**Tape-guided cart tug**

**Who and why**
- Workshops and small warehouses move parts on their own four-castor carts, which people now push.
- They need a battery tug that follows magnetic floor tape, drives under a cart, couples by itself and tows it. Routes run one way.
- Dealers install and service it on site with hand tools, and exchange whole units.

**Maker**
- A sheet-metal and machine shop, building 120 a year to order. No moulds or press tools of its own, and a small assembly crew.

**Work**
- Tow 1000 kg on the cart's castors (rolling resistance 2 % of weight), also up a 2 % ramp.
- Withstand a 610 N pull from a cart with bad castors, at the coupling or at the rear.
- Reach at least 40 m/min, and take loaded bends of 1.2 m radius at reduced speed.
- Floor: dry concrete, dusty in places, with dips and rises up to 8 mm.

**Must fit**
- Cart passage: 470 mm wide, 300 mm high.
- Cart hitch: horizontal plate 12 mm thick, underside at 300 mm, with a 40 mm hole.
- Guide tape 30 mm wide. Station charging rails 12 mm high, 90 mm apart, astride the tape.
- Rear accessories: six M6 at 105 x 30 mm pitch, rows 25 and 55 mm above the floor.
- At most 1300 mm long and 170 kg.

**Energy**
- Two hours' towing on battery alone.
- Round-the-clock work with 30 % of the time at stations.
- A portable mains charger for sites without rails.

**Safety and handling**
- Stop for a person within 2 m, loaded, downhill and on dust. Stop functions to ISO 13849-1, performance level d.
- Hold a loaded cart on the ramp without power.
- A dead tug can be pushed by hand.
- The tail can be lifted by hand, with 380 N on each of two handholds.

# The design

**What one tonne asks of the floor**

1. **Pull.** The rated estimate is 135 kg, but the weights of the pieces add up to about 151 kg, so I size for that. On the level the train needs 1151 x 9.81 x 0.02, about 225 N, and on the ramp twice that, 450 N. Counting on a grip of 0.6, the driven wheels must carry at least 450 / 0.6 = 750 N.

2. **One swivelling module with two driven wheels.**
   - A single steered wheel would need 450 N x 0.785 m/s = 353 W from one motor, plus a second motor to steer it. With two driven wheels both motors pull.
   - Two driven wheels fixed to the body would need swivel castors at the rear. The bay beside the battery is 64 mm wide, and even a 50 mm castor with 25 mm trail sweeps 100 mm.
   - So both wheels sit in a module that turns ±90° and steers by their speed difference. Two fixed wheels of 80 mm carry the tail, and two low swivel castors carry the nose.

3. **The body stands on castors and springs press the module down.** Driven wheels bolted rigidly to the body would hang free over a dip. Two springs of 3.98 N/mm, compressed by 89 mm, give 708 N. The module adds about 200 N, so the wheels carry 908 N. Travel is ±10 mm, and each millimetre of dip costs only 8 N. A 16 mm roll pin lets the module tilt 3° each way, so both wheels stay down.

4. **Heavy plate is useful here.** The springs also lift the body: 151 x 9.81 - 908 leaves about 575 N on the castors. The chassis is therefore welded S235, with 12 mm side plates and base, a 10 mm deck and 5 kg of steel plates under the nose.

**Two motors between two wheels**

5. **Chain drive.** Each gearmotor is 200 mm long and the tyres are 240 mm apart, so two motors can't lie in line on the axle. One lies ahead of the axle and one behind.
   - A 15:1 gearbox and a 15/30-tooth chain turn the 150 mm wheel at 3000 / 30 = 100 rpm, or 47 m/min.
   - Rated torque is 1.27 x 30 x 0.9 = 34 N m a wheel. Two wheels give 2 x 34 / 0.075 = 907 N, more than the tyres can transmit.
   - Slots in the cheeks tension the chain.

6. **Swivel bearing.** On clean concrete the grip may reach 0.7, or 640 N at the floor. That is 0.157 m below the bearing's middle and tilts it with 100 N m. A bolted crossed roller bearing takes this in 15 mm of height: 640 + 2 x 100 / 0.066 + 0.44 x 788 = 4.0 kN, against 22.3 kN static.

**Catching the cart in 70 mm of height**

7. **A spring lifts the tow pin and a crank presses it down.** A vertical actuator with 45 mm stroke and its own body won't fit between deck and top plate, which are 70 mm apart. It would also jam if the hole weren't overhead. Here a blocked pin waits on its spring.
   - The 35 mm pin rises from 278 to 323 mm, 11 mm beyond the hitch plate.
   - The spring gives 41 N with the pin up and 73 N with it down. The 22.5 mm crank needs 73 x 0.0225 = 1.6 N m of the worm motor's 10.
   - At 610 N on the tip, bending where the bore takes over is 610 x 50 / 3915 = 8 MPa, against a yield point of 305 MPa for normalised C45.
   - A long cast-iron flange guides the pin. Its top plate stands on four pillars, which carry the pull into the deck.

**Stopping with a cart behind**

8. **Layers of protection.**
   - A safety scanner in the nose, looking out 150 mm above the floor, triggers a quick stop at 0.45 m/s²: 0.785² / 0.9 + 0.12 m of delay = 0.8 m.
   - Downhill on dust, at a grip of 0.3, the wheels give 273 N, or 0.24 m/s², and the train needs 1.4 m. The protective field is set to 2 m. In an 8 mm dip the stop takes 1.5 m, the bumper stands 0.16 m ahead of the scanner, and the scanner's tolerance takes about 0.1 m: 1.76 m together, for which a field of 1.6 m would be too short. With 2 m the tug stops in time down to a grip of 0.26.
   - Under a cart the field narrows, and speed is limited to 0.2 m/s. A 102 mm soft bumper covers the rest.
   - A safety relay acts on the drivers' safe torque off, the brake supply and the contactor, without the controller board.

9. **Brakes.** They are spring-applied: 2 x 0.64 x 30 / 0.075 = 512 N, against 225 N of slope force. A key switch opens them from a small buffer battery.

**Energy and cables**

10. **Battery.** It is 48 V, 20 Ah. Towing draws about 295 W (estimate), so 80 % of 960 Wh lasts 2.6 h. Two sprung brushes take 20 A from the rails, about 1.05 kW, and 295 / (1050 + 295) = 22 % of the time at stations is enough. A socket behind the rear door takes the mains charger, which is parked on the top plate and lifted off before work.

11. **Swivel cables.** Eight torsion cables rise through a smooth 25 mm liner, with about 500 mm free between their clamps or clips.

**How the pieces are made at 120 a year**

- Chassis and module housing: laser-cut plates, most of them with tabs in slots that locate them for welding. The housing's seats are reamed afterwards. The three nose weights are cut from the deck's 10 mm plate.
- Shell, nose and door: 2.5 mm S235, cut flat, bent where needed, welded and powder-coated. The shell's rear clears the end member by 1.6 mm, and washers fill that gap at its two screws.
- Seats, posts, axles, hubs and pins: turned C45. The crosshead is milled C45.
- Sensor cups and hand pockets: printed PA12, which forms their oval pockets without a mould.
- Floor sensor brackets: aluminium, which doesn't disturb the tape sensor.
- Bought: gearmotors, chains, bearings, castors, battery, drivers, safety devices, sensors, bumper, hatch hinges and latch. A treading shop casts the tyres on the hubs.

**Order of assembly and service**

1. Weld and coat chassis, shell, door and housing.
2. Build the swivel with springs and crosshead under a press, then pin it into the housing. Add motors, wheels, chains and guards.
3. Bolt castors, nose weights and module under the chassis.
4. Build the pin unit on the deck. Add the prewired electrical plate, nose electrics, battery and service panel.
5. Lower the finished shell over the chassis and plug in its leads through the nose hatch and the open top. Fit hood, bumper, top plate and lid.

For service, four M10 screws reached from above release the module once the top plate is off and the module's cables are unplugged. The module comes out downward, so the tug must first be raised, for which the side plates have four M8 threads for eyes; the dealer's lifting gear is still to be chosen. The battery lifts out after lid and strap.

**Verdict on the brief**

| Target | Verdict |
|---|---|
| 1000 kg, level and 2 % ramp | Met on clean floor: 0.6 x 844 = 506 N in an 8 mm dip, 450 needed |
| Same on dust | Level met (0.3 x 844 = 253 N in an 8 mm dip, 225 needed). Ramp missed, so ramps must be swept; 450 / 0.3 = 1500 N on the wheels is more than the tug weighs. Will the buyer do that? |
| 610 N pull | Pin met; its pillars and the rear member to be tested. The wheels may slip. At 151 kg the nose stays down to 729 N on an 8 mm rise, by calculation |
| 40 m/min | Met, 47 |
| Bends of 1.2 m | Missed so far: by calculation the tug stays upright at 0.4 m/s, but the relay can't yet enforce that speed before a bend |
| Floor ±8 mm | Met for a single dip or rise under the drive wheels, ±10. Missed with these in a dip and the rear wheels on a rise: 8 + 8 x 580 / 835 = 13.6 mm, or 16 with the front castors on one too, so posts and springs need more travel |
| Passage 470 x 300 mm | Met: 420 wide, 288.5 high over the stop button, 297 with the tail on an 8 mm rise |
| Hitch plate | Met: 11 mm beyond it on a level floor, 3 mm if the tug stands 8 mm lower than the cart; docking speed at which the pin catches to be tested. Sideways it has only (40 - 35) / 2 = 2.5 mm each way, so how carts are lined up with the tape must be worked out |
| Length 1300 mm | Met, 1139 from latch to bumper |
| 170 kg | Met on estimates of 135 to 151; to be weighed |
| Battery 2 h, stations 30 % | 2.6 h and 22 %, to be tested |
| Tape, rails, mains charger, rear threads | Met for tape (150 mm sensor), charger (58.4 V, for the 48 V LiFePO4 pack) and threads (six M6, 105 x 30 mm, rows at 25 and 55). Rails met on a level floor: the brushes, 90 mm apart and 8 mm up, are pressed in 4 mm. With the front castors on an 8 mm rise they stand 15 mm up and miss the rails; can the buyer offer flat stations? |
| Stop in 2 m | 1.4 m calculated, 1.5 in an 8 mm dip, to be tested |
| Performance level d | Scanner, relay and drivers are rated for it; failure data for bumper, stop buttons, contactor and brakes are to be obtained, and the whole chain is to be validated |
| Hold on ramp | Met: brakes 512 N, grip on dust 0.3 x 844 = 253 N, 225 needed |
| Push when dead | Brakes release; effort to be tested |
| Handholds 380 N | The rear wheels lift at 273 x 835 / 900 = 253 N, or 127 on each. Clearing the drive wheels too takes 253 + 908 x 580 / 900 = 838 N, or 419 on each: too much by hand, so that needs a jack. By hand the rear wheels rise only 10 x 835 / 580 = 14 mm; the buyer must say if that is enough. Pockets to be tested |
| 120 a year, no moulds | No moulds of its own: met, by cutting, bending, turning and printing. 120 a year isn't shown: the crew's hours are to be worked out; not costed |

Trade-offs that stay open until release:
- **Tipping sideways.** Castor load resists with about 575 x 0.168 = 97 N m. With the pin's tip 248 mm above the roll axis, some 390 N sideways lifts the inner castors. A 1.2 m bend at 0.4 m/s asks 1000 x 0.4² / 1.2 = 133 N, plus 450 x sin 12° = 94 N of sideways thrust from the steered module. Loaded routes are limited to 20° of steering. A steady 20° at 0.4 m/s asks 228 + 154 = 382 N, which leaves almost no margin, so the manual allows no loaded bend tighter than 1.2 m. At 0.785 m/s even that bend asks 514 + 94 = 608 N and tips the tug, so the safety relay must enforce 0.4 m/s before the bend begins; the two-channel signal for it is to be worked out.
- **Nose lift.** Without ballast the front castors carry about 252 N (estimate) and stay down to 252 x 835 / 323 = 650 N at the pin's tip, little above 610. An 8 mm rise under the drive wheels takes about 20 N off these castors, and the nose then lifts at about 600 N. So three steel plates, 190 x 114 x 10 mm and 5 kg together, hang under the nose floor between these castors. They bring them to 302 N on a level floor, and on the rise the nose stays down to (302 - 20) x 835 / 323 = 729 N. If the tug weighs nearer 135 kg, it needs more ballast to hold 610 N.
- **Hard stops.** In a loaded stop on the brakes, the rear wheels keep only about 87 N (estimate). They need the 575 - 302 = 273 N at rest that this counts on, if need be with steel at the tail. An 8 mm rise under the drive wheels takes off another 64 - 20 = 44 N and leaves 43, so a brake stop on such a rise is to be tested.
- **Pin spring.** Its fatigue margin is narrow, about 1.2 by estimate. It must be worked out for the wire chosen and the couplings expected; if it shrinks, the spring must be redesigned for less stress.

The bend signal and the longer suspension travel are not yet in the model that follows. Before its release they must be in, and bends, stops and the 610 N pull must be tried with a loaded train, on dust too, with both castor pairs weighed and the buyer's answers on ramps, stations and lifting height in hand.

design.py (build123d, millimetres) builds the pieces and their assembly, and ends with product, the parts list, where each made piece names the folder of its shop programs. Its other words: bodies: what moves as one, the first standing still; joins: how the copies of a body hold; joints: a tree, each at 0 in the pose drawn; stops: copies that meet at the end of a range; couples: gears, screws, belts and cables; followers: pushed along until they touch; rolls: how it runs on the floor; springs: their two ends; cables: drawn only; order: each copy with the way it comes from, and how far; show: about six seconds of the product at work; along: threaded on before the wire is fixed; yearly: how many are made in a year; spec: the ratings, loads, sizes and flows of such a product; drives: what moves each axis; tools: tool points with their payload. Part 1 of 5:

FILE: design.py
"""Magnetic guided AGV: a battery tug with one swivelling two-wheel drive module and a lifting tow pin. It travels toward +y."""
import math

from build123d import *


def sin(degrees):
    return math.sin(math.radians(degrees))


def cos(degrees):
    return math.cos(math.radians(degrees))


def tan(degrees):
    return math.tan(math.radians(degrees))


def grid(xs, ys):
    return [(x, y) for y in ys for x in xs]


def bolt_circle(d, count, first=0):
    return [(d / 2 * cos(first + k * 360 / count), d / 2 * sin(first + k * 360 / count)) for k in range(count)]


def both(size):
    return (size, -size)


# ---------------------------------------------------------------- sizes
PITCH = {3: 0.5, 4: 0.7, 5: 0.8, 6: 1, 8: 1.25, 10: 1.5, 12: 1.75}  # metric coarse
CLEAR = {3: 3.4, 4: 4.5, 5: 5.5, 6: 6.6, 8: 9, 10: 11}  # ISO 273 medium
DOWEL_GRIP = 0.02  # undersize of the reamer for a dowel that is pressed in
LEAD_IN = 0.5  # chamfer at the mouth of a seat
SINK = 2.24  # head of ISO 10642, in diameters
DECK_STUD, STUD_L, STUD_RELIEF = 8, 9, (6, -2, 0)  # foot of the pillars and the rod that screw into the deck

# Body
WIDTH, LENGTH, END_FLAT, FACET = 420, 520, 256, 24
SKIRT_Z, LID_Z, LID_T = 18, 260, 8  # floor clearance
TOP_Z = LID_Z + LID_T
SHEET, SHEET_R = 2.5, 3  # shell, door, hood and strap
PORT, PORT_ALONG, PORT_Z, PORT_DEEP = (33, 21, 8), 26, 235, 11  # upper ovals: length, height, end radius
POCKET, POCKET_ALONG, POCKET_Z, POCKET_DEEP = (56, 38, 15), 42, 68, 20  # lower ovals
CUP_WALL, PORT_STUDS, SONAR_SCREW_Y = 2.5, grid(both(11), (-25,)), 15
POCKET_WALL, POCKET_RIM, POCKET_STUDS = 4, 6, grid(both(17), (29,)) + grid(both(29), (-20,))  # a stud at each corner
CORNER_ALONG, CORNER_Z = 74, 31
HITCH_HOLES = grid((-105, 0, 105), (25, 55))  # M6, for a bumper or a low hitch
HITCH_OVAL, HITCH_OVAL_Z = (19, 11), 44
LID_SCREWS, LID_HOOK = grid(both(200), both(215)), (4, 6)  # a hole in the rear edge takes a hook that lifts it
PLATE, PLATE_Y, PLATE_R, PLATE_GAP = 250, 42, 6, 1.4
PLATE_SCREWS = grid(both(114), both(111))
STOP_AT, LEGEND_SIDE, LEGEND_R, LEGEND_T, LEGEND_DROP = (-127, -198), 104, 4, 0.5, 33
PANEL_HOLE, PANEL_KEY = 22.3, (3.2, 24.1)  # IEC 60947-5-1, with its key notch
STOP_RECESS = (40, 4)  # under the lid, since the button clamps 6 at most
SHELL_GAP, CORNER_HOLE = 1.6, 7.5  # the shell clears the chassis all round, and washers fill the gap at its screws
SEAL_T = 2  # the black strip in the joint round the top plate

# Door
DOOR, DOOR_Z, DOOR_R, DOOR_GAP = (180, 132), 133, 10, (2, 1.5)
LATCH_AT, LATCH_D = (-81, 139), 12
HINGE_X, HINGE_IN, HINGE_SPREAD, HINGE_T, DOOR_OPENS = 109, 10, 35, 6, 100  # concealed hinge
NECK_R, NECK_W, HINGE_PIN = 28, 10, 5

NOSE_ROOT, ROOF_Y, NOSE_KNEE, PANEL_Y, NOSE_Y, NOSE_TOP, NOSE_HEM, NOSE_FALL, NOSE_SLOPE = 219, 223, 520, 660, 755, 210, 64, 12, 30
PANEL_Z = NOSE_TOP - (PANEL_Y - NOSE_KNEE) * tan(NOSE_FALL)
NOSE_BROW = PANEL_Z - (NOSE_Y - PANEL_Y) * tan(NOSE_SLOPE)
NOSE_LINE = [(NOSE_Y, NOSE_BROW), (PANEL_Y, PANEL_Z), (NOSE_KNEE, NOSE_TOP)]
ROOF_Z, ROOF_SCREWS, ROOF_HOLE = NOSE_TOP - SHEET, grid(both(200), (260, 490)), 8
SKIRT_ARCH = (90, 60, 40)  # at each front castor: width at its foot and at its top, height above the floor
PANEL = {"start": (172, 68), "reset": (134, 68), "lamp": (88, 64), "halt": (-80, 68), "selector": (-118, 68), "stop": (-168, 68)}  # x, and down the slope
METER, METER_AT, METER_SCREWS = (36, 26, 25), (-96, 29), grid(both(24), (0,))
BUTTON_PLATE, LAMP_DOME = (30, 30, 1.5), (44, 28)  # legend plate: width, reach below its button, thickness
NOSE_SONARS, AERIAL_AT, AERIAL_D = grid(both(150), (100,)), (-105, 45), 12  # the aerial: x, and down from the knee
HOOD_W, HOOD_L, HOOD_H, HOOD_Z, HOOD_GAP, HOOD_VISOR, HOOD_NOTCH = 110, 85, 80, 180, 1.5, 14, (33, 53)  # notch: back from the front, down from the roof
HOOD_OPENING, HOOD_SILL, HOOD_TAB, HOOD_SCREWS = 10, 120, (34, 19), grid(both(29), (109,))  # the opening runs from 10 down the slope to the sill
SCANNER, SCANNER_BODY, SCANNER_Y, SCANNER_EAR, SCANNER_PLUGS, SCANNER_PLUG = (80, 80, 95), 52, NOSE_Y - 49, 46, grid(both(14), (22,)), (15, 30)
GROMMET_AT, GROMMET_HOLE = (110, 92), 10  # for the bumper's lead
BUMPER, BUMPER_Z, BUMPER_RAIL = (410, 42, 102), 40, 8  # nothing rigid stands ahead of its rail
HATCH, HATCH_Y, HATCH_T, HATCH_R, HATCH_GAP, HATCH_SCREW = (364, 200), 401, 1.5, 5, 1, (0, 489)
LEDGE, LEDGE_Y, LEDGE_OPENING, OPENING_Y, GASKET_T = (384, 244), 392, (350, 170), 393, 1.5
LEAF, KNUCKLE_D, LEAF_HOLES = (50, 30, 1.5), 7, grid(both(15), (19,))
HATCH_HINGES = grid(both(90), (HATCH_Y - (HATCH[1] + HATCH_GAP) / 2,))
STOP_RING, CLIP_RISE = 60, 6
EYE_PLATE, EYE_PLATE_IN, EYE_HOLE = (24, 70, 1.5), 3, 10  # the small screwed covers at the roof's edges

# Chassis
BASE_Z, BASE_T, BASE_FRONT = 20, 12, 284
FLOOR_Z = BASE_Z + BASE_T
INSIDE, SIDE_T, SIDE_END = 194, 12, 221
DECK_Z, DECK_T, DECK_FRONT = 180, 10, 280
DECK_TOP = DECK_Z + DECK_T
BULKHEAD_Y, BULKHEAD_T = -100, 6
MEMBER_T, MEMBER_ALONG, MEMBER_LOW, MEMBER_HIGH = 6, 82, 41, 63
MEMBER_IN, BEAM_Y = SHEET + SHELL_GAP, NOSE_Y - MEMBER_T
WELL_R = 180  # room for the module to swivel in
SHELF_X, SHELF_Y, SHELF_Z, SHELF_T = 133, -204, 100, 10
SHELF_TOP = SHELF_Z + SHELF_T
CASTOR_Y, CASTOR_D, CASTOR_W, CASTOR_HUB, CASTOR_AXLE, CASTOR_WASHER = -165, 80, 25, 30, 10, 2  # the rear wheels run on bolts in the side plates, for the widest track
CASTOR_X = INSIDE - CASTOR_WASHER - CASTOR_HUB / 2
FRONT_X, FRONT_Y, FRONT_H, FRONT_HOLES, SIDE_ARCH = 160, 695, 71, grid(both(24), both(24)), (84, 54)  # the front castors swing through arches in the side plates
FRONT_CASTORS = grid(both(FRONT_X), (FRONT_Y,))
NOSE_WEIGHT, NOSE_WEIGHT_Y, NOSE_WEIGHTS, NOSE_WEIGHT_SCREWS = (190, 114, 10), 675, 3, grid(both(75), (640, 710))  # clear of the front castors' swing
NOSE_FLOOR_T, FLOOR_FRONT = 8, 740
NOSE_FLOOR_TOP = FRONT_H + NOSE_FLOOR_T
TAB_L, TAB_OUT, TAB_PLAY, TAB_SLOT = 30, 10, 0.3, 10  # every cross plate stands in slots of the side plates before it is welded
BASE_TABS, DECK_TABS, BULKHEAD_TABS, SHELF_TABS, FLOOR_TABS = (-70, 240), (-40, 190), (70, 150), (-180, -130), (330, 480, 620)
SIDE_WINDOWS = [((-152, 182), (70, 100)), ((10, 106), (136, 104)), ((174, 106), (136, 104)), ((400, 146), (150, 70))]  # hand holes, which also lighten the plate
EYES, EYE_THREAD_L = (-60, 410), 16  # M8 for four lifting eyes, to both sides of the centre of mass: two under the lid, two under the eye plates
PILLAR_AF = 24

# Swivel
SWIVEL_Y, SWIVEL_RANGE = 90, 90
SWIVEL_BEARING, SWIVEL_BEARING_Z, ROLLER_CIRCLE = (35, 95, 15), 149, 66  # bolted crossed roller bearing
INNER_SCREWS, OUTER_SCREWS, OUTER_SINK = bolt_circle(45, 8, 22.5), bolt_circle(83, 8, 22.5), (8, 4.4)
SEAT_FLANGE, SEAT_FLANGE_T, SEAT_BODY, SEAT_Z, SEAT_SPIGOT, SEAT_HOLE = 150, 12, 104, 152, (50, 4), 44
SEAT_BOLTS = grid(both(57), both(30))  # clear of the pin unit and the electrical plate, so that the module comes out alone
SEAT_DOWEL, SEAT_DOWEL_D = (0, -64), 8
ANGLE_SENSOR, ANGLE_SENSOR_Z, ANGLE_ROOM, ANGLE_SCREWS, ANGLE_LEAD, ANGLE_LEAD_D = (51, 68, 8), 167, 70, grid(both(30), (0,)), (0, 30), 6
ANGLE_TRACK, ANGLE_HUB, ANGLE_SET_Z, ANGLE_SET_L = (50, 6), 42, 186.5, 3  # the ring's magnetic track; its hub, with two set screws above the spigot
TURNTABLE, TURNTABLE_Z, TURNTABLE_T, SPINDLE_SHOULDER, SPINDLE_TOP, CABLE_BORE, LINER_BORE = 144, 129, 16, 56, 190, 28, 25
STRIKER_R, STRIKER_D, BUFFER_D, BUFFER_L, BUFFER_BORE = 63, 10, 20, 14, 9.7
BUFFER_ANGLE = SWIVEL_RANGE + 2 * math.degrees(math.asin((STRIKER_D + BUFFER_D) / 4 / STRIKER_R))
BUFFERS = [(-s * STRIKER_R * sin(BUFFER_ANGLE), STRIKER_R * cos(BUFFER_ANGLE)) for s in both(1)]

# Suspension and roll. The body stands on its four castors, and the springs press the module down at mid travel
POST_X, POST_D, POST_SEAT, POST_HEAD, POST_HEAD_T, POST_THREAD_L = 44, 20, 22, 26, 3, 20
TRAVEL, ROLL = 10, 3  # each way
CROSS_Z, CROSS_L, CROSS_W, CROSS_FOOT, CROSS_BOSS, CROSS_TOP = 35, 128, 44, 15, 36, 92
POST_END = CROSS_Z - TRAVEL
SLEEVE_SEAT, SLEEVE_FLANGE, SLEEVE_FLANGE_T, SLEEVE_NOSE, POST_BUSH = 28, 46, 3, 33, (20, 23, 20)
SLEEVE_L = TURNTABLE_Z - TRAVEL - CROSS_Z
SPRING_Z = CROSS_Z + CROSS_FOOT + SLEEVE_FLANGE_T
SPRING_OD, SPRING_WIRE, SPRING_COILS, SPRING_FREE = 45, 4, 9.5, 165  # 4 N/mm: 354 N each on a level floor, 314 and 394 N at the stops
ROLL_PIN_D, ROLL_PIN_L, ROLL_BUSH, ROLL_STOP_D, ROLL_STOP_DROP = 16, 76, (16, 22, 16, 28, 3), 8, 30
ROLL_SHIM = (16.1, 22, 1)  # DIN 988, one on each side of each cross plate; 0.5 to 1.5 thick, to suit the welded housing
ROLL_STOP_HOLE = round(ROLL_STOP_D + 2 * ROLL_STOP_DROP * tan(ROLL), 1)

# Drive
WHEEL_D, WHEEL_W, TRACK, RIM_D, TREAD_GROOVE, TREAD_GROOVES = 150, 40, 280, 126, (2.5, 3), both(7)
AXLE_Z = WHEEL_D / 2
HOUSING_T, CHEEK_X, CHEEK_BACK, CHEEK_FRONT, CHEEK_H = 8, 84, -43, 122, 70
CHEEK_OUT = CHEEK_X + HOUSING_T
CROSS_PLATE_Y, CROSS_PLATE_Z, CROSS_TAB_Z = CROSS_W / 2 + ROLL_BUSH[4] + ROLL_SHIM[2] + 0.1, (34, 92), 65
WHEEL_BEARING, WHEEL_BEARING_X, SPACER_L, SPACER_D = (20, 47, 14), 107, 17, 26  # 6204
AXLE_FLANGE, AXLE_FLANGE_T, AXLE_THREAD_L, AXLE_SCREWS = 60, 6, 8, bolt_circle(43, 4, 45)
HUB_SHOULDER, HUB_SHOULDER_L, HUB_SPIGOT, HUB_SPIGOT_L, HUB_LIP, HUB_DISH = 80, 10, 56, 6, 41, (100, 3)
SPROCKET_SCREWS = bolt_circle(67, 6)
CHAIN_PITCH, CHAIN_ROLLER, CHAIN_LINKS, WHEEL_TEETH, MOTOR_TEETH, TOOTH_W = 9.525, 6.35, 40, 30, 15, 5.3  # ISO 606 06B-1
CHAIN_X = TRACK / 2 - WHEEL_W / 2 - HUB_SHOULDER_L - TOOTH_W / 2
WHEEL_PITCH_R, MOTOR_PITCH_R = (CHAIN_PITCH / 2 / sin(180 / n) for n in (WHEEL_TEETH, MOTOR_TEETH))
MOTOR_Y = 80
for _ in range(20):  # the centre distance at which the chain closes
    CHAIN_SLOPE = math.degrees(math.asin((WHEEL_PITCH_R - MOTOR_PITCH_R) / MOTOR_Y))
    CHAIN_RUN = (CHAIN_LINKS - WHEEL_TEETH * (0.5 + CHAIN_SLOPE / 180) - MOTOR_TEETH * (0.5 - CHAIN_SLOPE / 180)) / 2
    MOTOR_Y = CHAIN_RUN * CHAIN_PITCH / cos(CHAIN_SLOPE)
FRAME, PILOT, SHAFT_D, KEY, TENSION = 60, 50, 14, 5, 4  # 60 mm servo flange; DIN 6885 key; length of the tension slots
GEARBOX_SCREWS = bolt_circle(70, 4, 45)
GEARBOX_L, MOTOR_L, BRAKE_L, ENCODER_L, GEAR_RATIO, MOTOR_NM, MOTOR_RPM = 80, 60, 38, 22, 15, 1.27, 3000
GUARD_T, GUARD_X, GUARD_GAP, GUARD_DEEP, GUARD_FROM, GUARD_NOSE_W, GUARD_SCREWS = 1.5, 115, 9, 16, 20, 30, both(8)
BRACKET_T, BRACKET_W, BRACKET_Z, BRACKET_TOP, BRACKET_END = 3, 110, 38, 61, 142
BRACKET_SCREWS, SENSOR_Y, SENSOR_SCREW_X = grid(both(40), (53,)), 130, 30
TAPE_SENSOR, TAG_READER = (150, 25, 17), (80, 40, 15)
CLAMP, CLAMP_RISE, CLAMP_WAYS, CLAMP_SCREW = (36, 12, 13.5), 8.5, {7: 4, 5: 13}, -11  # ways: each cable's diameter and place
MOTOR_CLAMP, MOTOR_CLAMP_X, MOTOR_CLAMP_Z, MOTOR_CLAMP_RISE, MOTOR_CLAMP_EAR, MOTOR_CLAMP_SCREW = (36, 10, 11.5), -6, 103, 6.5, (13, 5), -19
LINER_WAYS = {7: (6.5, 3.5), 3: (-0.5, 8), 5: (-6.5, 5.5), 4: (0, 2.3)}  # where a side's power, brake, encoder and floor sensor cables rise
MOTOR_PLUGS = {7: (-42, 94, 24, 14), 3: (-76, 80, 18, 8), 5: (-105, 68, 18, 12)}  # on top of motor, brake and encoder: x, y, length and width

# Tow pin, under the top plate
PIN_Y, PIN_D, PIN_STROKE, PIN_BORE, PIN_BORE_L = 49, 35, 45, 18, 79
FLANGE_D, FLANGE_T, FLANGE_BOSS, FLANGE_SCREWS, WIPER = 90, 9, 44, bolt_circle(70, 6, 30), (45, 4)
BLOCK, BLOCK_Y, BLOCK_Z, TONGUE = (96, 5, 19), -29.5, DECK_TOP + 1, (60, 11, 6)
NECK, NECK_FLOOR, NECK_SCREW_Z, SLOT_R = 12, 14.5, 13, 5  # the block's neck runs in the flange's slot and sits in the pin's keyway
PIN_L = TOP_Z + FLANGE_T + 1 - BLOCK_Z
SPRING_ROD_D, SPRING_ROD_L, TOMMY_D, TOMMY_DROP = 12, 65, 3, 5
PIN_SPRING_OD, PIN_SPRING_WIRE, PIN_SPRING_COILS, PIN_SPRING_FREE = 17, 1.7, 34, 184  # 41 N with the pin up, 73 N with it down
PIN_SPRING_L = BLOCK_Z + PIN_BORE_L - DECK_TOP
ROLLER, ROLLER_GAP, ROLLER_STUD, ROLLER_STUD_L, ROLLER_PLAIN = (16, 11), 0.6, 6, 16, 8  # needle cam follower KR 16: a plain shank 6 h7, then M6 for its nut
CRANK_R, CRANK_T, CRANK_HUB, CRANK_END, CRANK_Y, WORM_NM, WORM_RPM = PIN_STROKE / 2, 10, 30, 16, -2.6, 10, 20
CRANK_Z = BLOCK_Z + TONGUE[2] + ROLLER[0] / 2 + CRANK_R
STAND_T, STAND_Y, STAND_FEET, STAND_FRONT, STAND_TOP = 4, -14.5, (56, 78), 32, 256
STAND_SCREWS, WORM_SCREWS = grid(both(67), (7, 24)), grid((-44, 20), both(20))
WORM_CASE, WORM_END, PIN_MOTOR = (80, 56, 42), 28, (40, 76)
SWITCH_X, SWITCH_L, SWITCH_Z = 42, 50, (BLOCK_Z + 9, BLOCK_Z + 9 + PIN_STROKE)  # each trips early, and the crank runs on to its dead centre

# Electrics
TRAY_T, TRAY_LIFT, TRAY_X, TRAY_Y, TRAY_BAY, TRAY_LEG, EAR_T = 4, 4, 188, (-88, 180), (98, 133), 132, 3.5
TRAY_TOP = DECK_TOP + TRAY_LIFT + TRAY_T
TRAY_SCREWS = grid(both(181), (-6, 140)) + grid(both(20), (168,))
DECK_CLAMP = (78, 143)
DRIVER, DRIVER_X, DRIVER_Y, DRIVER_EAR = (76, 104, 26), 142, 67, 56
CONVERTER, CONVERTER_AT, CONVERTER_EAR = (52, 56, 28), (-160, -50), 33
TERMINALS, TERMINALS_AT, TERMINALS_EAR = (44, 52, 28), (160, -50), 31
PIN_DRIVER, PIN_DRIVER_AT, PIN_DRIVER_EAR = (36, 44, 20), (70, -52), 27
RADIO, RADIO_AT, RADIO_EAR = (40, 32, 20), (-150, 400), 21
HORN_D, HORN_AT, HORN_EAR = 36, (-150, 325), 23
CONTACTOR, CONTACTOR_AT, CONTACTOR_EAR = (40, 44, 58), (160, -150), 28
PRECHARGE, PRECHARGE_AT, PRECHARGE_EAR = (16, 30, 40), (160, -194), 20
COLLECTOR, COLLECTOR_AT, COLLECTOR_EAR, COLLECTOR_BOSS, CHARGE_CONTACTOR_AT = (124, 56, 44), (0, 570), 34, (24, 14), (140, 452)
BRUSH, BRUSH_X, BRUSH_Z = (20, 44), 45, 8  # the brushes straddle the guide tape; a station's rails, 12 high, press them up
RAIL_H, RAIL_MODULE, RAIL_SCREW = 7.5, (82, 88), 20
RELEASE_W, RELEASE_AT, RELEASE_RAIL = 54, (-163, 158), 60
RELAY_UNIT, RELAY_AT, RELAY_RAIL, RELAY_ROW, RELAY_PLUG = 22.5, (134, 376), 76, 31, (21.5, 12, 6)
BOARD, BOARD_Y, BOARD_T, STANDOFF = (190, 76), 385, 1.6, 8
BOARD_SCREWS, BOARD_ROW = grid((-88, 0, 88), both(18)), 31
BOARD_Z = NOSE_FLOOR_TOP + STANDOFF
# JST XH sockets along the board's two long edges: x, row, poles
SOCKETS = {"left driver": (-82, -1, 6), "supply": (-62, -1, 2), "sonar 4": (-46, -1, 3), "tag": (-29, -1, 4), "steering": (-11, -1, 4), "tape": (7, -1, 5),
           "pin driver": (22, -1, 2), "pin down": (35, -1, 3), "pin up": (49, -1, 3), "sonar 3": (63, -1, 3), "right driver": (82, -1, 6),
           "radio": (-85, 1, 4), "sonar 2": (-69, 1, 3), "selector": (-53, 1, 2), "halt": (-35, 1, 2), "scanner": (-17, 1, 5), "battery": (0, 1, 3),
           "horn": (17, 1, 2), "lamp": (35, 1, 2), "start": (53, 1, 2), "sonar 1": (69, 1, 3), "safety": (85, 1, 3)}
BATTERY = (260, 104, 190)
BATTERY_TOP, BATTERY_BACK = FLOOR_Z + BATTERY[2], BULKHEAD_Y - BATTERY[1]
BATTERY_POSTS = {"plus": (58, -180), "minus": (85, -128), "charge": (-55, -180), "data": (-85, -128)}
SERVICE_T, SERVICE_W, SERVICE_TOP, SERVICE_FOOT = 5, 200, 216, 36
SERVICE_SCREWS = grid(both(85), (BATTERY_BACK - 25,))
ISOLATOR, FUSE, CHARGE_SOCKET, SERVICE_EAR = (48, 60, 24), (24, 60, 24), (34, 60, 26), 36
SERVICE_X = {"charge": -55, "release": -22, "main": 18, "fuse": 58}
STRAP_W, STRAP_FOOT, STRAP_LIP, STRAP_SCREWS = 44, 28, 20, grid(both(12), (BULKHEAD_Y + 18,))

# Charger
CHARGER, CHARGER_Y, CHARGER_FOOT, CHARGER_FEET = (196, 130, 105), 13, (20, 12), grid(both(78), both(47))
CHARGER_R, CHARGER_EDGE, CHARGER_TRAY, CHARGER_TOP_SCREWS = 11, 6, 12, grid(both(75), (16,))
CHARGER_SIDE_SCREWS, CHARGER_INLET, CHARGER_GLAND, CLASP_Z, CHARGER_PLUGS = grid(both(40), (22,)), (-12, 71), (-28, 23), 29, grid((-45,), (28, 52))
VENT, VENT_PITCH, VENT_Z = (18, 3), (36, 11.5), 81.5

LOW = (Align.CENTER, Align.CENTER, Align.MIN)
HIGH = (Align.CENTER, Align.CENTER, Align.MAX)
X, Y, Z = Vector(1, 0, 0), Vector(0, 1, 0), Vector(0, 0, 1)


# ---------------------------------------------------------------- sketches and features that recur
def plan(inset=0):
    """The body's eight corners seen from above, anticlockwise from the front right."""
    flat, side = END_FLAT / 2 - inset * tan(FACET / 2), LENGTH / 2 - (WIDTH - END_FLAT) / 2 * tan(FACET) - inset * tan(45 - FACET / 2)
    half = [(WIDTH / 2 - inset, side), (flat, LENGTH / 2 - inset), (-flat, LENGTH / 2 - inset), (inset - WIDTH / 2, side)]
    return half + [(-x, -y) for x, y in half]


def facet(sx, sy, along, z, inset=0):
    """A plane on one corner facet: y up, z into the body."""
    inward = Vector(-sx * sin(FACET), -sy * cos(FACET), 0)
    origin = Vector(sx * (END_FLAT / 2 + along * cos(FACET)), sy * (LENGTH / 2 - along * sin(FACET)), z) + inward * inset
    return Plane(origin, Z.cross(inward), inward)


def oval(size, grow=0):
    """An oval of four arcs."""
    a, b, r = size[0] / 2 + grow, size[1] / 2 + grow, size[2] + grow
    big = ((a - r) ** 2 + b * b - r * r) / (2 * (b - r))
    x, y = (a - r) * big / (big - r), (big - b) * r / (big - r)
    with BuildSketch(mode=Mode.PRIVATE) as sketch:
        with BuildLine():
            for s in both(1):
                ThreePointArc((s * x, -s * y), (s * a, 0), (s * x, s * y))
                ThreePointArc((s * x, s * y), (0, s * b), (-s * x, s * y))
        make_face()
    return sketch.sketch


def strip(points, thickness, radius):
    """The section of a bent sheet: one face runs through the points, the metal lies to their left."""
    near = [Vector(p) for p in points]
    lefts = [Z.cross(b - a).normalized() for a, b in zip(near, near[1:])]
    far = [p + (m + n) * thickness / (1 + m.dot(n)) for p, m, n in zip(near, lefts[:1] + lefts, lefts + lefts[-1:])]
    with BuildSketch(mode=Mode.PRIVATE) as sketch:
        Polygon(*near, *far[::-1], align=None)
        for p, q, m, n in zip(near[1:], far[1:], lefts, lefts[1:]):
            inner, outer = (q, p) if m.cross(n).Z > 0 else (p, q)
            fillet(sketch.vertices().sort_by_distance(inner)[0], radius)
            fillet(sketch.vertices().sort_by_distance(outer)[0], radius + thickness)
    return sketch.sketch


def holes(plane, places, d, depth):
    """Holes from a plane against its normal."""
    with Locations(*[plane.location * Pos(p) for p in places]):
        Cylinder(d / 2, depth, align=HIGH, mode=Mode.SUBTRACT)


def blind_holes(plane, places, d, depth):
    """They end in the drill's point."""
    holes(plane, places, d, depth)
    with Locations(*[plane.location * Pos(x, y, -depth) for x, y in places]):
        Cone(0, d / 2, d / 2 / tan(59), align=HIGH, mode=Mode.SUBTRACT)


def blind_threads(plane, places, size, depth):
    """The core hole goes three pitches deeper than the thread."""
    holes(plane, places, size, depth)
    blind_holes(plane, places, size - PITCH[size], depth + 3 * PITCH[size])


def sunk_holes(plane, places, size, depth):
    """Clearance holes for ISO 10642 screws."""
    with Locations(*[plane.location * Pos(p) for p in places]):
        CounterSinkHole(CLEAR[size] / 2, SINK * size / 2, depth, 90)


def lead_ins(plane, places, d):
    with Locations(*[plane.location * Pos(p) for p in places]):
        Cone(d / 2 - LEAD_IN, d / 2 + LEAD_IN, 2 * LEAD_IN, align=HIGH, mode=Mode.SUBTRACT)


def tabs(places, *sides):
    """In a sketch: the tabs of a plate that stands between the side plates."""
    with Locations(*grid([s * INSIDE for s in sides or both(1)], places)):
        Rectangle(2 * TAB_OUT, TAB_L)


def panel_hole():
    with BuildSketch(mode=Mode.PRIVATE) as sketch:
        Circle(PANEL_HOLE / 2)
        Rectangle(PANEL_KEY[0], PANEL_KEY[1] - PANEL_HOLE / 2, align=(Align.CENTER, Align.MIN))
    return sketch.sketch


def ears(at, ear):
    return [(at[0], at[1] + y) for y in both(ear)]


def side_ears(at, ear):
    return [(at[0] + x, at[1]) for x in both(ear)]


def level(z):
    return Plane.XY.offset(z)


def disc(d, z0, z1, mode=Mode.ADD):
    """A round step on the z axis."""
    with Locations((0, 0, z0)):
        Cylinder(d / 2, z1 - z0, align=LOW, mode=mode)


def groove(outer, inner, z0, z1):
    with BuildSketch(level(z0)) as ring:
        Circle(outer / 2)
        Circle(inner / 2, mode=Mode.SUBTRACT)
    extrude(ring.sketch, amount=z1 - z0, mode=Mode.SUBTRACT)


def rims(part, *wanted):
    """The circular edges on the z axis with the given (diameter, height)."""
    return [e for e in part.edges().filter_by(GeomType.CIRCLE) if any(abs(2 * e.radius - d) < 0.1 and (e.arc_center - Vector(0, 0, z)).length < 0.01 for d, z in wanted)]


# ---------------------------------------------------------------- the welded chassis and what is screwed to it
def make_base_plate():
    corners = plan(MEMBER_IN + MEMBER_T)[4:]
    with BuildPart() as base:
        with BuildSketch() as flat:
            Polygon(*corners, (corners[-1][0], BASE_FRONT), (corners[0][0], BASE_FRONT), align=None)
            fillet(flat.vertices().group_by(Axis.Y)[0], 20)
            Rectangle(2 * INSIDE, 2 * LENGTH, mode=Mode.INTERSECT)
            tabs(BASE_TABS)
            with Locations((0, SWIVEL_Y)):
                Circle(WELL_R, mode=Mode.SUBTRACT)
            with Locations(*grid(both(SHELF_X + 50), (CASTOR_Y,))):
                RectangleRounded(100, CASTOR_D + 6, 6, mode=Mode.SUBTRACT)  # the rear wheels go in from below
            with Locations(*grid(both(INSIDE), (-SIDE_END,))):
                Circle(22, mode=Mode.SUBTRACT)  # keeps the seams off the corner threads
            with Locations(*grid({x for x, _ in HITCH_HOLES}, (corners[1][1],))):
                RectangleRounded(36, 12, 4, mode=Mode.SUBTRACT)  # room behind the hitch threads
        extrude(amount=BASE_T)
        holes(level(BASE_T), SERVICE_SCREWS, 6, BASE_T)
    return base.part


SIDE_TOP, SIDE_LEDGE = (Plane((0, z, SIDE_T / 2), X, Y) for z in (LID_Z, ROOF_Z))
SIDE_TAPS = [(SIDE_TOP, [(y, 0) for _, y in LID_SCREWS[::2]], 5, 12), (SIDE_LEDGE, [(y, 0) for _, y in ROOF_SCREWS[::2]], 6, 12),
             *[(edge, [(y, 0)], 8, EYE_THREAD_L) for edge, y in zip((SIDE_TOP, SIDE_LEDGE), EYES)]]
NOSE_EYES = grid(both(INSIDE + SIDE_T / 2), EYES[1:])
CASTOR_TAP = (CASTOR_Y, CASTOR_D / 2)
BULKHEADS = (BULKHEAD_Y + BULKHEAD_T / 2, DECK_FRONT - BULKHEAD_T / 2)


def make_side_plate():
    """x runs along the vehicle and y is the height above the floor."""
    step, under_nose = facet(1, -1, MEMBER_ALONG, 0, MEMBER_IN + MEMBER_T).origin.Y, [(y - MEMBER_T, z - SHEET) for y, z in NOSE_LINE]
    with BuildPart() as side:
        with BuildSketch():
            Polygon((step, BASE_Z), (BEAM_Y, BASE_Z), *under_nose, (SIDE_END, ROOF_Z), (SIDE_END, LID_Z),
                    (-SIDE_END, LID_Z), (-SIDE_END, MEMBER_LOW), (step, MEMBER_LOW), align=None)
            for place, size in SIDE_WINDOWS:
                with Locations(place):
                    RectangleRounded(*size, 15, mode=Mode.SUBTRACT)
            with Locations((FRONT_Y, 0)):
                RectangleRounded(SIDE_ARCH[0], 2 * SIDE_ARCH[1], 10, mode=Mode.SUBTRACT)
            # No slot is narrower than the laser cuts in this plate: the thinner nose floor and bulkheads lie against one face of theirs, and the weld fills the rest
            for places, z, thick in ((BASE_TABS, BASE_Z, BASE_T), (DECK_TABS, DECK_Z, DECK_T), (SHELF_TABS, SHELF_Z, SHELF_T), (FLOOR_TABS, NOSE_FLOOR_TOP - TAB_SLOT, TAB_SLOT)):
                with Locations(*grid(places, (z + thick / 2,))):
                    Rectangle(TAB_L + TAB_PLAY, thick + TAB_PLAY, mode=Mode.SUBTRACT)
            with Locations(*grid((BULKHEAD_Y + TAB_SLOT / 2, DECK_FRONT - TAB_SLOT / 2), BULKHEAD_TABS)):
                Rectangle(TAB_SLOT + TAB_PLAY, TAB_L + TAB_PLAY, mode=Mode.SUBTRACT)
        extrude(amount=SIDE_T)
        for threads in SIDE_TAPS:
            blind_threads(*threads)
        holes(level(SIDE_T), [CASTOR_TAP], CASTOR_AXLE, SIDE_T)
    return side.part


RAIL_SCREWS = side_ears(RELEASE_AT, RAIL_SCREW)


def make_bulkhead():
    """y is the height above the floor; z points away from the well. Drawn at the rear; turned half round, it is the front one."""
    with BuildPart() as bulkhead:
        with BuildSketch():
            with Locations((0, FLOOR_Z)):
                Rectangle(2 * INSIDE, DECK_Z - FLOOR_Z, align=(Align.CENTER, Align.MIN))
            tabs(BULKHEAD_TABS)
        extrude(amount=BULKHEAD_T)
        holes(level(BULKHEAD_T), RAIL_SCREWS, 5, BULKHEAD_T)
    return bulkhead.part


SHELF_TAPS = {5: ears(CONTACTOR_AT, CONTACTOR_EAR), 4: side_ears(PRECHARGE_AT, PRECHARGE_EAR)}


def make_wheel_shelf():
    """Covers a rear wheel and steadies the battery. Drawn for the right side; turned over, it is the left one."""
    with BuildPart() as shelf:
        with BuildSketch():
            Polygon((SHELF_X, SHELF_Y), (INSIDE, SHELF_Y), (INSIDE, BULKHEAD_Y), (SHELF_X, BULKHEAD_Y), align=None)
            tabs(SHELF_TABS, 1)
        extrude(amount=SHELF_T)
        for size, places in SHELF_TAPS.items():
            holes(level(SHELF_T), places, size, SHELF_T)
    return shelf.part


BOARD_POSTS = [(x, BOARD_Y + y) for x, y in BOARD_SCREWS]
SCANNER_SCREWS, COLLECTOR_SCREWS, CHARGE_CONTACTOR_SCREWS = side_ears((0, SCANNER_Y), SCANNER_EAR), ears(COLLECTOR_AT, COLLECTOR_EAR), side_ears(CHARGE_CONTACTOR_AT, CONTACTOR_EAR)
FLOOR_TAPS = {6: [(x + u, y + v) for x, y in FRONT_CASTORS for u, v in FRONT_HOLES] + NOSE_WEIGHT_SCREWS, 5: SCANNER_SCREWS + COLLECTOR_SCREWS + CHARGE_CONTACTOR_SCREWS + side_ears(RELAY_AT, RAIL_SCREW),
              4: ears(RADIO_AT, RADIO_EAR) + ears(HORN_AT, HORN_EAR), 3: BOARD_POSTS}


def make_nose_floor():
    """Stands on the front castors and carries controller, safety relay, scanner and charge collector."""
    with BuildPart() as floor:
        with BuildSketch():
            with Locations((0, DECK_FRONT)):
                Rectangle(2 * INSIDE, FLOOR_FRONT - DECK_FRONT, align=(Align.CENTER, Align.MIN))
            tabs(FLOOR_TABS)
            with Locations(COLLECTOR_AT):
                Circle(COLLECTOR_BOSS[0] / 2 + 0.5, mode=Mode.SUBTRACT)
        extrude(amount=NOSE_FLOOR_T)
        for size, places in FLOOR_TAPS.items():
            holes(level(NOSE_FLOOR_T), places, size, NOSE_FLOOR_T)
    return floor.part


def make_nose_weight():
    """Three hang under the nose floor and keep the front castors down when a cart pulls hard."""
    with BuildPart() as weight:
        with BuildSketch():
            with Locations((0, NOSE_WEIGHT_Y)):
                RectangleRounded(*NOSE_WEIGHT[:2], 6)
        extrude(amount=NOSE_WEIGHT[2])
        holes(level(NOSE_WEIGHT[2]), NOSE_WEIGHT_SCREWS, CLEAR[6], NOSE_WEIGHT[2])
    return weight.part


def make_bumper_beam():
    """y is the height above the floor."""
    with BuildPart() as beam:
        with BuildSketch():
            with Locations((0, BUMPER_Z)):
                RectangleRounded(2 * (INSIDE + SIDE_T), 2 * (BUMPER_Z - SKIRT_Z), 2)
        extrude(amount=MEMBER_T)
        holes(level(MEMBER_T), HITCH_HOLES, 6, MEMBER_T)
    return beam.part


PILLARS = [(x, PLATE_Y + y) for x, y in PLATE_SCREWS]
DECK_BOLTS = [(x, SWIVEL_Y + y) for x, y in SEAT_BOLTS]
DECK_TAPS = {DECK_STUD: PILLARS + [(0, PIN_Y)], 5: TRAY_SCREWS + STAND_SCREWS + STRAP_SCREWS, 4: ears(PIN_DRIVER_AT, PIN_DRIVER_EAR)}
DECK_DOWEL, DECK_DOWEL_D = (SEAT_DOWEL[0], SWIVEL_Y + SEAT_DOWEL[1]), SEAT_DOWEL_D + 0.2


def make_deck():
    with BuildPart() as deck:
        with BuildSketch():
            with Locations((0, BULKHEAD_Y)):
                Rectangle(2 * INSIDE, DECK_FRONT - BULKHEAD_Y, align=(Align.CENTER, Align.MIN))
            tabs(DECK_TABS)
            with Locations((0, SWIVEL_Y)):
                Circle((SEAT_SPIGOT[0] + TAB_PLAY) / 2, mode=Mode.SUBTRACT)  # centres the fixed seat
                with Locations(ANGLE_LEAD):
                    SlotCenterToCenter(ANGLE_LEAD_D, DECK_T, rotation=90, mode=Mode.SUBTRACT)  # for the steering encoder's lead
        extrude(amount=DECK_T)
        sunk_holes(level(DECK_T), DECK_BOLTS, 10, DECK_T)
        holes(level(DECK_T), [DECK_DOWEL], DECK_DOWEL_D, DECK_T)
        for size, places in DECK_TAPS.items():
            holes(level(DECK_T), places, size, DECK_T)
    return deck.part


REAR = Plane.XZ.offset(LENGTH / 2)  # the door's face: y up, z outward
FRONT = Plane((0, NOSE_Y, 0), -X, Y)
BONNET = Plane((0, NOSE_KNEE, NOSE_TOP), -X, (0, sin(NOSE_FALL), cos(NOSE_FALL)))
SLOPE = Plane((0, PANEL_Y, PANEL_Z), -X, (0, sin(NOSE_SLOPE), cos(NOSE_SLOPE)))


def make_end_member():
    ends = [facet(s, -1, MEMBER_ALONG, 0, MEMBER_IN).origin for s in (-1, 1)]
    with BuildPart() as member:
        with BuildSketch(level(BASE_Z)):
            add(strip([ends[0], *plan(MEMBER_IN)[5:7], ends[1]], MEMBER_T, 8))
        extrude(amount=MEMBER_HIGH - BASE_Z)
        with BuildSketch(REAR):
            with Locations(*grid(both(END_FLAT / 2 + 40), (MEMBER_LOW + 20,))):
                RectangleRounded(104, 40, 6)  # clears the hand pockets
            with Locations((0, HITCH_OVAL_Z)):
                SlotOverall(*HITCH_OVAL)
        extrude(amount=-60, mode=Mode.SUBTRACT)
        holes(REAR.offset(-MEMBER_IN), HITCH_HOLES, 6, MEMBER_T)
        for s in both(1):
            holes(facet(s, -1, CORNER_ALONG, CORNER_Z, MEMBER_IN + MEMBER_T), [(0, 0)], 6, MEMBER_T)
    return member.part


PILLAR_L, PILLAR_THREAD_L = LID_Z - DECK_TOP, 16


def make_pillar():
    """Carries the top plate, and with it the pull of the cart."""
    with BuildPart() as pillar:
        with BuildSketch():
            RegularPolygon(PILLAR_AF / 2, 6, major_radius=False)
        extrude(amount=PILLAR_L)
        disc(DECK_STUD, -STUD_L, 0)
        chamfer(rims(pillar, (DECK_STUD, -STUD_L)), 0.8)
        groove(PILLAR_AF, *STUD_RELIEF)
        blind_threads(level(PILLAR_L), [(0, 0)], 6, PILLAR_THREAD_L)
    return pillar.part


# ---------------------------------------------------------------- shell, door and lid
def shell_half():
    """Half of the skirt, drawn at the rear."""
    with BuildPart() as half:
        with BuildSketch(level(SKIRT_Z)):
            add(strip([(-WIDTH / 2, 0), *plan()[4:], (WIDTH / 2, 0)], SHEET, SHEET_R))
        extrude(amount=LID_Z - SKIRT_Z)
    return half.part


def make_rear_shell():
    half = shell_half()
    with BuildPart() as shell:
        add(half)
        for size, along, z in ((PORT, PORT_ALONG, PORT_Z), (POCKET, POCKET_ALONG, POCKET_Z)):
            with BuildSketch(*[facet(s, -1, along, z) for s in both(1)]):
                add(oval(size))
            extrude(amount=SHEET, mode=Mode.SUBTRACT)
        with BuildSketch(REAR):
            with Locations((0, DOOR_Z)):
                RectangleRounded(DOOR[0] + 2 * DOOR_GAP[0], DOOR[1] + 2 * DOOR_GAP[1], DOOR_R + DOOR_GAP[1])
            with Locations((0, HITCH_OVAL_Z)):
                SlotOverall(*HITCH_OVAL)
        extrude(amount=-SHEET, mode=Mode.SUBTRACT)
        for s in both(1):
            holes(facet(s, -1, CORNER_ALONG, CORNER_Z, SHEET), [(0, 0)], CORNER_HOLE, SHEET)
        holes(REAR, HITCH_HOLES, CLEAR[6], SHEET)
    return shell.part


def make_front_shell():
    """Drawn at the rear and turned half round; it bridges the nose"""
    half = shell_half()
    with BuildPart() as shell:
        add(half)
        with Locations((0, -NOSE_ROOT, NOSE_TOP)):
            Box(WIDTH, LENGTH, NOSE_TOP, align=(Align.CENTER, Align.MAX, Align.MAX), mode=Mode.SUBTRACT)
    return shell.part


def make_nose_side():
    """x runs along the vehicle and y is the height above the floor."""
    with BuildPart() as side:
        with BuildSketch() as flat:
            Polygon((NOSE_ROOT, SKIRT_Z), (NOSE_Y, SKIRT_Z), *NOSE_LINE, (NOSE_ROOT, NOSE_TOP), align=None)
            fillet([v for v in flat.vertices() if v.X > NOSE_ROOT + 1 and v.Y > SKIRT_Z + 1], SHEET + SHEET_R)
            foot, top, high = SKIRT_ARCH
            Polygon((FRONT_Y - foot / 2, SKIRT_Z), (FRONT_Y + foot / 2, SKIRT_Z), (FRONT_Y + top / 2, high), (FRONT_Y - top / 2, high), align=None, mode=Mode.SUBTRACT)
            fillet([v for v in flat.vertices() if abs(v.X - FRONT_Y) < foot / 2 + 1 and v.Y < high + 1], SHEET_R)
        extrude(amount=SHEET)
    return side.part


FIXED_LEAF_SCREWS, HATCH_LEAF_SCREWS = ([(x + u, y + s * v) for x, y in HATCH_HINGES for u, v in LEAF_HOLES] for s in (-1, 1))


def on_front(*places):
    """Places given as x and height, on the nose's front face."""
    return [(-x, z) for x, z in places]


def on_slope(*places):
    """Places given as x and the way down, on the bonnet or the control panel."""
    return [(-x, -down) for x, down in places]


METER_PLANE = SLOPE.shift_origin(SLOPE.from_local_coords(*on_slope(METER_AT)))


def make_nose_cover():
    """Roof, bonnet, control panel and front in one sheet, drawn in its place."""
    with BuildPart() as cover:
        with BuildSketch(Plane.YZ):
            add(strip([(NOSE_Y, NOSE_HEM), *NOSE_LINE, (ROOF_Y, NOSE_TOP)], SHEET, SHEET_R))
        extrude(amount=WIDTH / 2 - SHEET, both=True)
        with BuildSketch(level(NOSE_TOP)):
            with Locations((0, HATCH_Y)):
                RectangleRounded(HATCH[0] + 2 * HATCH_GAP, HATCH[1] + 2 * HATCH_GAP, HATCH_R + HATCH_GAP)
        extrude(amount=-SHEET, mode=Mode.SUBTRACT)
        with BuildSketch(SLOPE):
            with Locations(*on_slope(*PANEL.values())):
                add(panel_hole())
            with Locations(*on_slope(METER_AT)):
                Rectangle(METER[0] + 0.6, METER[1] + 0.6)
        extrude(amount=-SHEET, mode=Mode.SUBTRACT)
        with BuildSketch(Plane.YZ):  # the hood's opening runs through the brow
            over, under = (SLOPE.from_local_coords((0, -HOOD_OPENING, z)) for z in both(2 * SHEET))
            Polygon((under.Y, under.Z), (under.Y, HOOD_SILL), (NOSE_Y + SHEET, HOOD_SILL), (NOSE_Y + SHEET, over.Z), (over.Y, over.Z), align=None)
        extrude(amount=HOOD_W / 2 + HOOD_GAP, both=True, mode=Mode.SUBTRACT)
        with BuildSketch(FRONT):
            with Locations(*NOSE_SONARS):
                add(oval(PORT))
        extrude(amount=-SHEET, mode=Mode.SUBTRACT)
        holes(FRONT, on_front(GROMMET_AT), GROMMET_HOLE, SHEET)
        holes(FRONT, HOOD_SCREWS, CLEAR[4], SHEET)
        holes(METER_PLANE, METER_SCREWS, CLEAR[3], SHEET)
        holes(BONNET, on_slope(AERIAL_AT), AERIAL_D + 0.5, SHEET)
        holes(level(NOSE_TOP), ROOF_SCREWS, ROOF_HOLE, SHEET)
        holes(level(NOSE_TOP), NOSE_EYES, EYE_HOLE, SHEET)
        holes(level(NOSE_TOP), FIXED_LEAF_SCREWS, CLEAR[4], SHEET)
    return cover.part


def hatch_frame(size, y):
    """In a sketch: a frame round the opening under the hatch."""
    with Locations((0, y)):
        RectangleRounded(*size, HATCH_R)
    with Locations((0, OPENING_Y)):
        RectangleRounded(*LEDGE_OPENING, HATCH_R, mode=Mode.SUBTRACT)


def make_hatch_ledge():
    """Welded under the roof"""
    with BuildPart() as ledge:
        with BuildSketch():
            hatch_frame(LEDGE, LEDGE_Y)
        extrude(amount=SHEET)
        holes(level(SHEET), FIXED_LEAF_SCREWS, CLEAR[4], SHEET)
        holes(level(SHEET), [HATCH_SCREW], CLEAR[5], SHEET)
    return ledge.part


def make_hatch_gasket():
    """The hatch squeezes it by a third"""
    with BuildPart() as gasket:
        with BuildSketch():
            hatch_frame(HATCH, HATCH_Y)
        extrude(amount=GASKET_T)
        holes(level(GASKET_T), [HATCH_SCREW], CLEAR[6], GASKET_T)
    return gasket.part


def make_hatch():
    with BuildPart() as hatch:
        with BuildSketch():
            with Locations((0, HATCH_Y)):
                RectangleRounded(*HATCH, HATCH_R)
        extrude(amount=HATCH_T)
        holes(level(HATCH_T), HATCH_LEAF_SCREWS, CLEAR[4], HATCH_T)
        holes(level(HATCH_T), [HATCH_SCREW], CLEAR[5], HATCH_T)
    return hatch.part


def make_eye_plate():
    """A lifting eye takes the place of its screw, and its collar then bears on this plate instead of the roof."""
    with BuildPart() as plate:
        with BuildSketch():
            with Locations((-EYE_PLATE_IN, 0)):
                RectangleRounded(*EYE_PLATE[:2], HATCH_R)
        extrude(amount=EYE_PLATE[2])
        holes(level(EYE_PLATE[2]), [(0, 0)], CLEAR[8], EYE_PLATE[2])
    return plate.part


HOOD_FACE = Plane((0, -SHEET, -HOOD_Z), -X, Y)  # the outside of the hood's two tabs

def make_sensor_hood():
    """z = 0 is its roof and y = 0 the nose's front. Its cheeks pass down through the panel, are notched in the scan plane, and end in tabs behind the front."""
    bend, half, tail = SHEET + SHEET_R, HOOD_W / 2, PANEL_Y - NOSE_Y + (SHEET + 1) / tan(NOSE_SLOPE)
    with BuildPart() as hood:
        with BuildSketch(Plane.XZ.offset(HOOD_L)):
            add(strip([(half, -HOOD_H), (half, 0), (-half, 0), (-half, -HOOD_H)], SHEET, SHEET_R))
        extrude(amount=SHEET + bend + 2 - HOOD_L)
        with BuildSketch(Plane.YZ):
            with Locations((0, -HOOD_VISOR)):
                RectangleRounded(2 * HOOD_NOTCH[0], HOOD_NOTCH[1] - HOOD_VISOR, SHEET_R, align=(Align.CENTER, Align.MAX))
        extrude(amount=HOOD_W, both=True, mode=Mode.SUBTRACT)
        with BuildSketch(Plane.YZ):
            add(strip([(0, -HOOD_VISOR), (0, 0), (tail, 0)], SHEET, SHEET_R))
        extrude(amount=half - bend - 1, both=True)
        for s in both(1):
            with BuildSketch(level(-HOOD_H)):
                add(strip([(s * half, -HOOD_NOTCH[0]), (s * half, -SHEET), (s * (half - HOOD_TAB[0]), -SHEET)][::s], SHEET, SHEET_R))
            extrude(amount=HOOD_TAB[1])
        holes(HOOD_FACE, HOOD_SCREWS, 4, SHEET)
    return hood.part


def cup_tab(studs):
    """The ear by which a cup hangs on two weld studs."""
    stud_x, stud_y = studs[0]
    with BuildSketch() as tab:
        with Locations((0, stud_y / 2 + math.copysign(3, stud_y))):
            RectangleRounded(2 * stud_x + 12, abs(stud_y) + 6, 4)
        with Locations(*studs):
            Circle(3, mode=Mode.SUBTRACT)  # clears the stud's flange
    extrude(tab.sketch, amount=CUP_WALL)


def make_sensor_cup():
    with BuildPart() as cup:
        with BuildSketch():
            add(oval(PORT, CUP_WALL))
            with Locations(*grid((0,), both(SONAR_SCREW_Y))):
                Circle(4)
        extrude(amount=PORT_DEEP)
        cup_tab(PORT_STUDS)
        with BuildSketch():
            add(oval(PORT))
        extrude(amount=PORT_DEEP, mode=Mode.SUBTRACT)
        holes(level(PORT_DEEP), grid((0,), both(SONAR_SCREW_Y)), 2.3, 9)
    return cup.part


def make_hand_pocket():
    """Its flange is held above and below, so that a lift can't peel it off the shell."""
    (high_x, high_y), _, (low_x, low_y), _ = POCKET_STUDS
    with BuildPart() as pocket:
        with BuildSketch():
            Polygon((low_x, low_y), (low_x, 0), (high_x, high_y), (-high_x, high_y), (-low_x, 0), (-low_x, low_y), align=None)
            offset(amount=POCKET_RIM)
        extrude(amount=POCKET_WALL)
        with BuildSketch():
            add(oval(POCKET, POCKET_WALL))
        extrude(amount=POCKET_DEEP + POCKET_WALL)
        with BuildSketch():
            add(oval(POCKET))
        extrude(amount=POCKET_DEEP, mode=Mode.SUBTRACT)
        holes(level(POCKET_WALL), POCKET_STUDS, CLEAR[4], POCKET_WALL)
        holes(level(1), POCKET_STUDS, 6, 1)  # clears the studs' flanges
    return pocket.part


LATCH_FLATS = 10.5


def make_door():
    with BuildPart() as door:
        with BuildSketch():
            RectangleRounded(*DOOR, DOOR_R)
            with BuildSketch(mode=Mode.PRIVATE) as hole:  # two flats keep the latch from turning
                Circle(LATCH_D / 2 + 0.15)
                Rectangle(LATCH_FLATS + 0.3, 2 * LATCH_D, mode=Mode.INTERSECT)
            with Locations((LATCH_AT[0], LATCH_AT[1] - DOOR_Z)):
                add(hole.sketch, mode=Mode.SUBTRACT)
        extrude(amount=SHEET)
    return door.part


def make_hinge_arm():
    """A swan neck round the shell's edge. Its heel meets the shell when the door is shut, its spoke when it is open"""
    back, edge = HINGE_IN - SHEET, HINGE_X - DOOR[0] / 2 - DOOR_GAP[0]
    spoke = 180 + math.degrees(math.atan(back / edge) - math.asin(NECK_W / 2 / math.hypot(back, edge))) - DOOR_OPENS
    with BuildPart() as arm:
        with BuildSketch():
            SlotArc(CenterArc((0, 0), NECK_R, spoke, 215 - spoke), NECK_W)
            with Locations((-NECK_R - 8, -back + NECK_W / 2)):
                Rectangle(22, NECK_W)  # the foot that is welded to the door
            with Locations((0, -back)):
                Rectangle(100, 30, align=(Align.CENTER, Align.MAX), mode=Mode.SUBTRACT)
            with Locations(Rot(0, 0, spoke)):
                Rectangle(NECK_R, NECK_W, align=(Align.MIN, Align.CENTER))
            Circle(6)
            Polygon((0, -5), (9, -back), (15, -back), (15, -2), (0, 5), align=None)
        extrude(amount=HINGE_T)
        holes(level(HINGE_T), [(0, 0)], HINGE_PIN + 0.1, HINGE_T)
    return arm.part


def make_hinge_lug():
    back = HINGE_IN - SHEET
    with BuildPart() as lug:
        with BuildSketch() as flat:
            Polygon((-13, -back), (13, -back), (6, 7), (-6, 7), align=None)
            fillet(flat.vertices().group_by(Axis.Y)[-1], 4)
        extrude(amount=HINGE_T)
        holes(level(HINGE_T), [(0, 0)], 4, HINGE_T)
    return lug.part


def make_lid():
    with BuildPart() as lid:
        with BuildSketch() as flat:
            Polygon(*plan(), align=None)
            fillet(flat.vertices(), SHEET + SHEET_R)
            with Locations((0, PLATE_Y)):
                RectangleRounded(PLATE + 2 * PLATE_GAP, PLATE + 2 * PLATE_GAP, PLATE_R + PLATE_GAP, mode=Mode.SUBTRACT)
            with Locations(STOP_AT):
                add(panel_hole(), mode=Mode.SUBTRACT)
        extrude(amount=LID_T)
        holes(level(STOP_RECESS[1]), [STOP_AT], *STOP_RECESS)
        sunk_holes(level(LID_T), LID_SCREWS, 5, LID_T)
        blind_holes(REAR, [(0, LID_T / 2)], *LID_HOOK)
    return lid.part


FLANGE_TAPS = [(x, PIN_Y - PLATE_Y + y) for x, y in FLANGE_SCREWS]


def make_top_plate():
    with BuildPart() as plate:
        with BuildSketch():
            RectangleRounded(PLATE, PLATE, PLATE_R)
            with Locations((0, PIN_Y - PLATE_Y)):
                Circle(FLANGE_BOSS / 2 + 0.2, mode=Mode.SUBTRACT)
        extrude(amount=LID_T)
        sunk_holes(level(LID_T), PLATE_SCREWS, 6, LID_T)
        holes(level(LID_T), FLANGE_TAPS, 6, LID_T)
    return plate.part


def make_stop_legend():
    """The yellow ground of the stop button."""
    with BuildPart() as legend:
        with BuildSketch() as flat:
            Polygon((-LEGEND_SIDE / 2, -LEGEND_DROP), (LEGEND_SIDE / 2, -LEGEND_DROP), (0, LEGEND_SIDE * sin(60) - LEGEND_DROP), align=None)
            fillet(flat.vertices(), LEGEND_R)
            add(panel_hole(), mode=Mode.SUBTRACT)
        extrude(amount=LEGEND_T)
    return legend.part


# ---------------------------------------------------------------- swivel and suspension; z is the height above the floor
SWIVEL_BEARING_TOP = SWIVEL_BEARING_Z + SWIVEL_BEARING[2]
TURNTABLE_TOP = TURNTABLE_Z + TURNTABLE_T
SPIGOT_TOP, ANGLE_SENSOR_TOP, SEAT_BORE = DECK_Z + SEAT_SPIGOT[1], ANGLE_SENSOR_Z + ANGLE_SENSOR[2], SWIVEL_BEARING[1] + 0.04


def make_fixed_seat():
    """The spigot centres it in the deck, and a dowel clocks it."""
    with BuildPart() as seat:
        disc(SEAT_BODY, SEAT_Z, DECK_Z)
        disc(SEAT_FLANGE, DECK_Z - SEAT_FLANGE_T, DECK_Z)
        disc(SEAT_SPIGOT[0], DECK_Z, SPIGOT_TOP)
        disc(SEAT_HOLE, SEAT_Z, SPIGOT_TOP, Mode.SUBTRACT)
        disc(ANGLE_ROOM, SEAT_Z, ANGLE_SENSOR_TOP, Mode.SUBTRACT)
        disc(SEAT_BORE, SEAT_Z, SWIVEL_BEARING_TOP, Mode.SUBTRACT)
        chamfer(rims(seat, (SEAT_BODY, SEAT_Z), (SEAT_BORE, SEAT_Z), (SEAT_FLANGE, DECK_Z), (SEAT_SPIGOT[0], SPIGOT_TOP)), 1)
        holes(level(DECK_Z), SEAT_BOLTS, 10, SEAT_FLANGE_T)
        holes(level(DECK_Z), OUTER_SCREWS, 4, DECK_Z - SWIVEL_BEARING_TOP)
        holes(level(DECK_Z), ANGLE_SCREWS, 3, DECK_Z - ANGLE_SENSOR_TOP)
        holes(level(DECK_Z), [ANGLE_LEAD], ANGLE_LEAD_D, DECK_Z - ANGLE_SENSOR_TOP)
        holes(level(DECK_Z), BUFFERS, STRIKER_D - DOWEL_GRIP, SEAT_FLANGE_T)
        holes(level(DECK_Z), [SEAT_DOWEL], SEAT_DOWEL_D - DOWEL_GRIP, SEAT_FLANGE_T)
    return seat.part


POSTS, SPINDLE_D, TURNTABLE_UNDER = grid(both(POST_X), (0,)), SWIVEL_BEARING[0] - 0.04, Plane((0, 0, TURNTABLE_Z), X, -Z)


def make_rotating_seat():
    with BuildPart() as seat:
        disc(TURNTABLE, TURNTABLE_Z, TURNTABLE_TOP)
        disc(SPINDLE_SHOULDER, TURNTABLE_TOP, SWIVEL_BEARING_Z)
        disc(SPINDLE_D, SWIVEL_BEARING_Z, SPINDLE_TOP)
        disc(CABLE_BORE, TURNTABLE_Z, SPINDLE_TOP, Mode.SUBTRACT)
        chamfer(rims(seat, (TURNTABLE, TURNTABLE_Z), (SPINDLE_D, SPINDLE_TOP)), 1)
        chamfer(rims(seat, (CABLE_BORE, TURNTABLE_Z), (CABLE_BORE, SPINDLE_TOP)), LEAD_IN)
        sunk_holes(TURNTABLE_UNDER, INNER_SCREWS, 4, SWIVEL_BEARING_Z - TURNTABLE_Z)
        holes(level(TURNTABLE_TOP), POSTS, POST_SEAT, TURNTABLE_T)
        holes(level(TURNTABLE_TOP), POSTS, POST_HEAD + 1, POST_HEAD_T)
        lead_ins(level(TURNTABLE_TOP - POST_HEAD_T), POSTS, POST_SEAT)
        holes(level(TURNTABLE_TOP), [(0, STRIKER_R)], STRIKER_D - DOWEL_GRIP, TURNTABLE_T)
    return seat.part


POST_RUN, POST_PRESS = POST_D - 0.04, POST_SEAT + 0.04
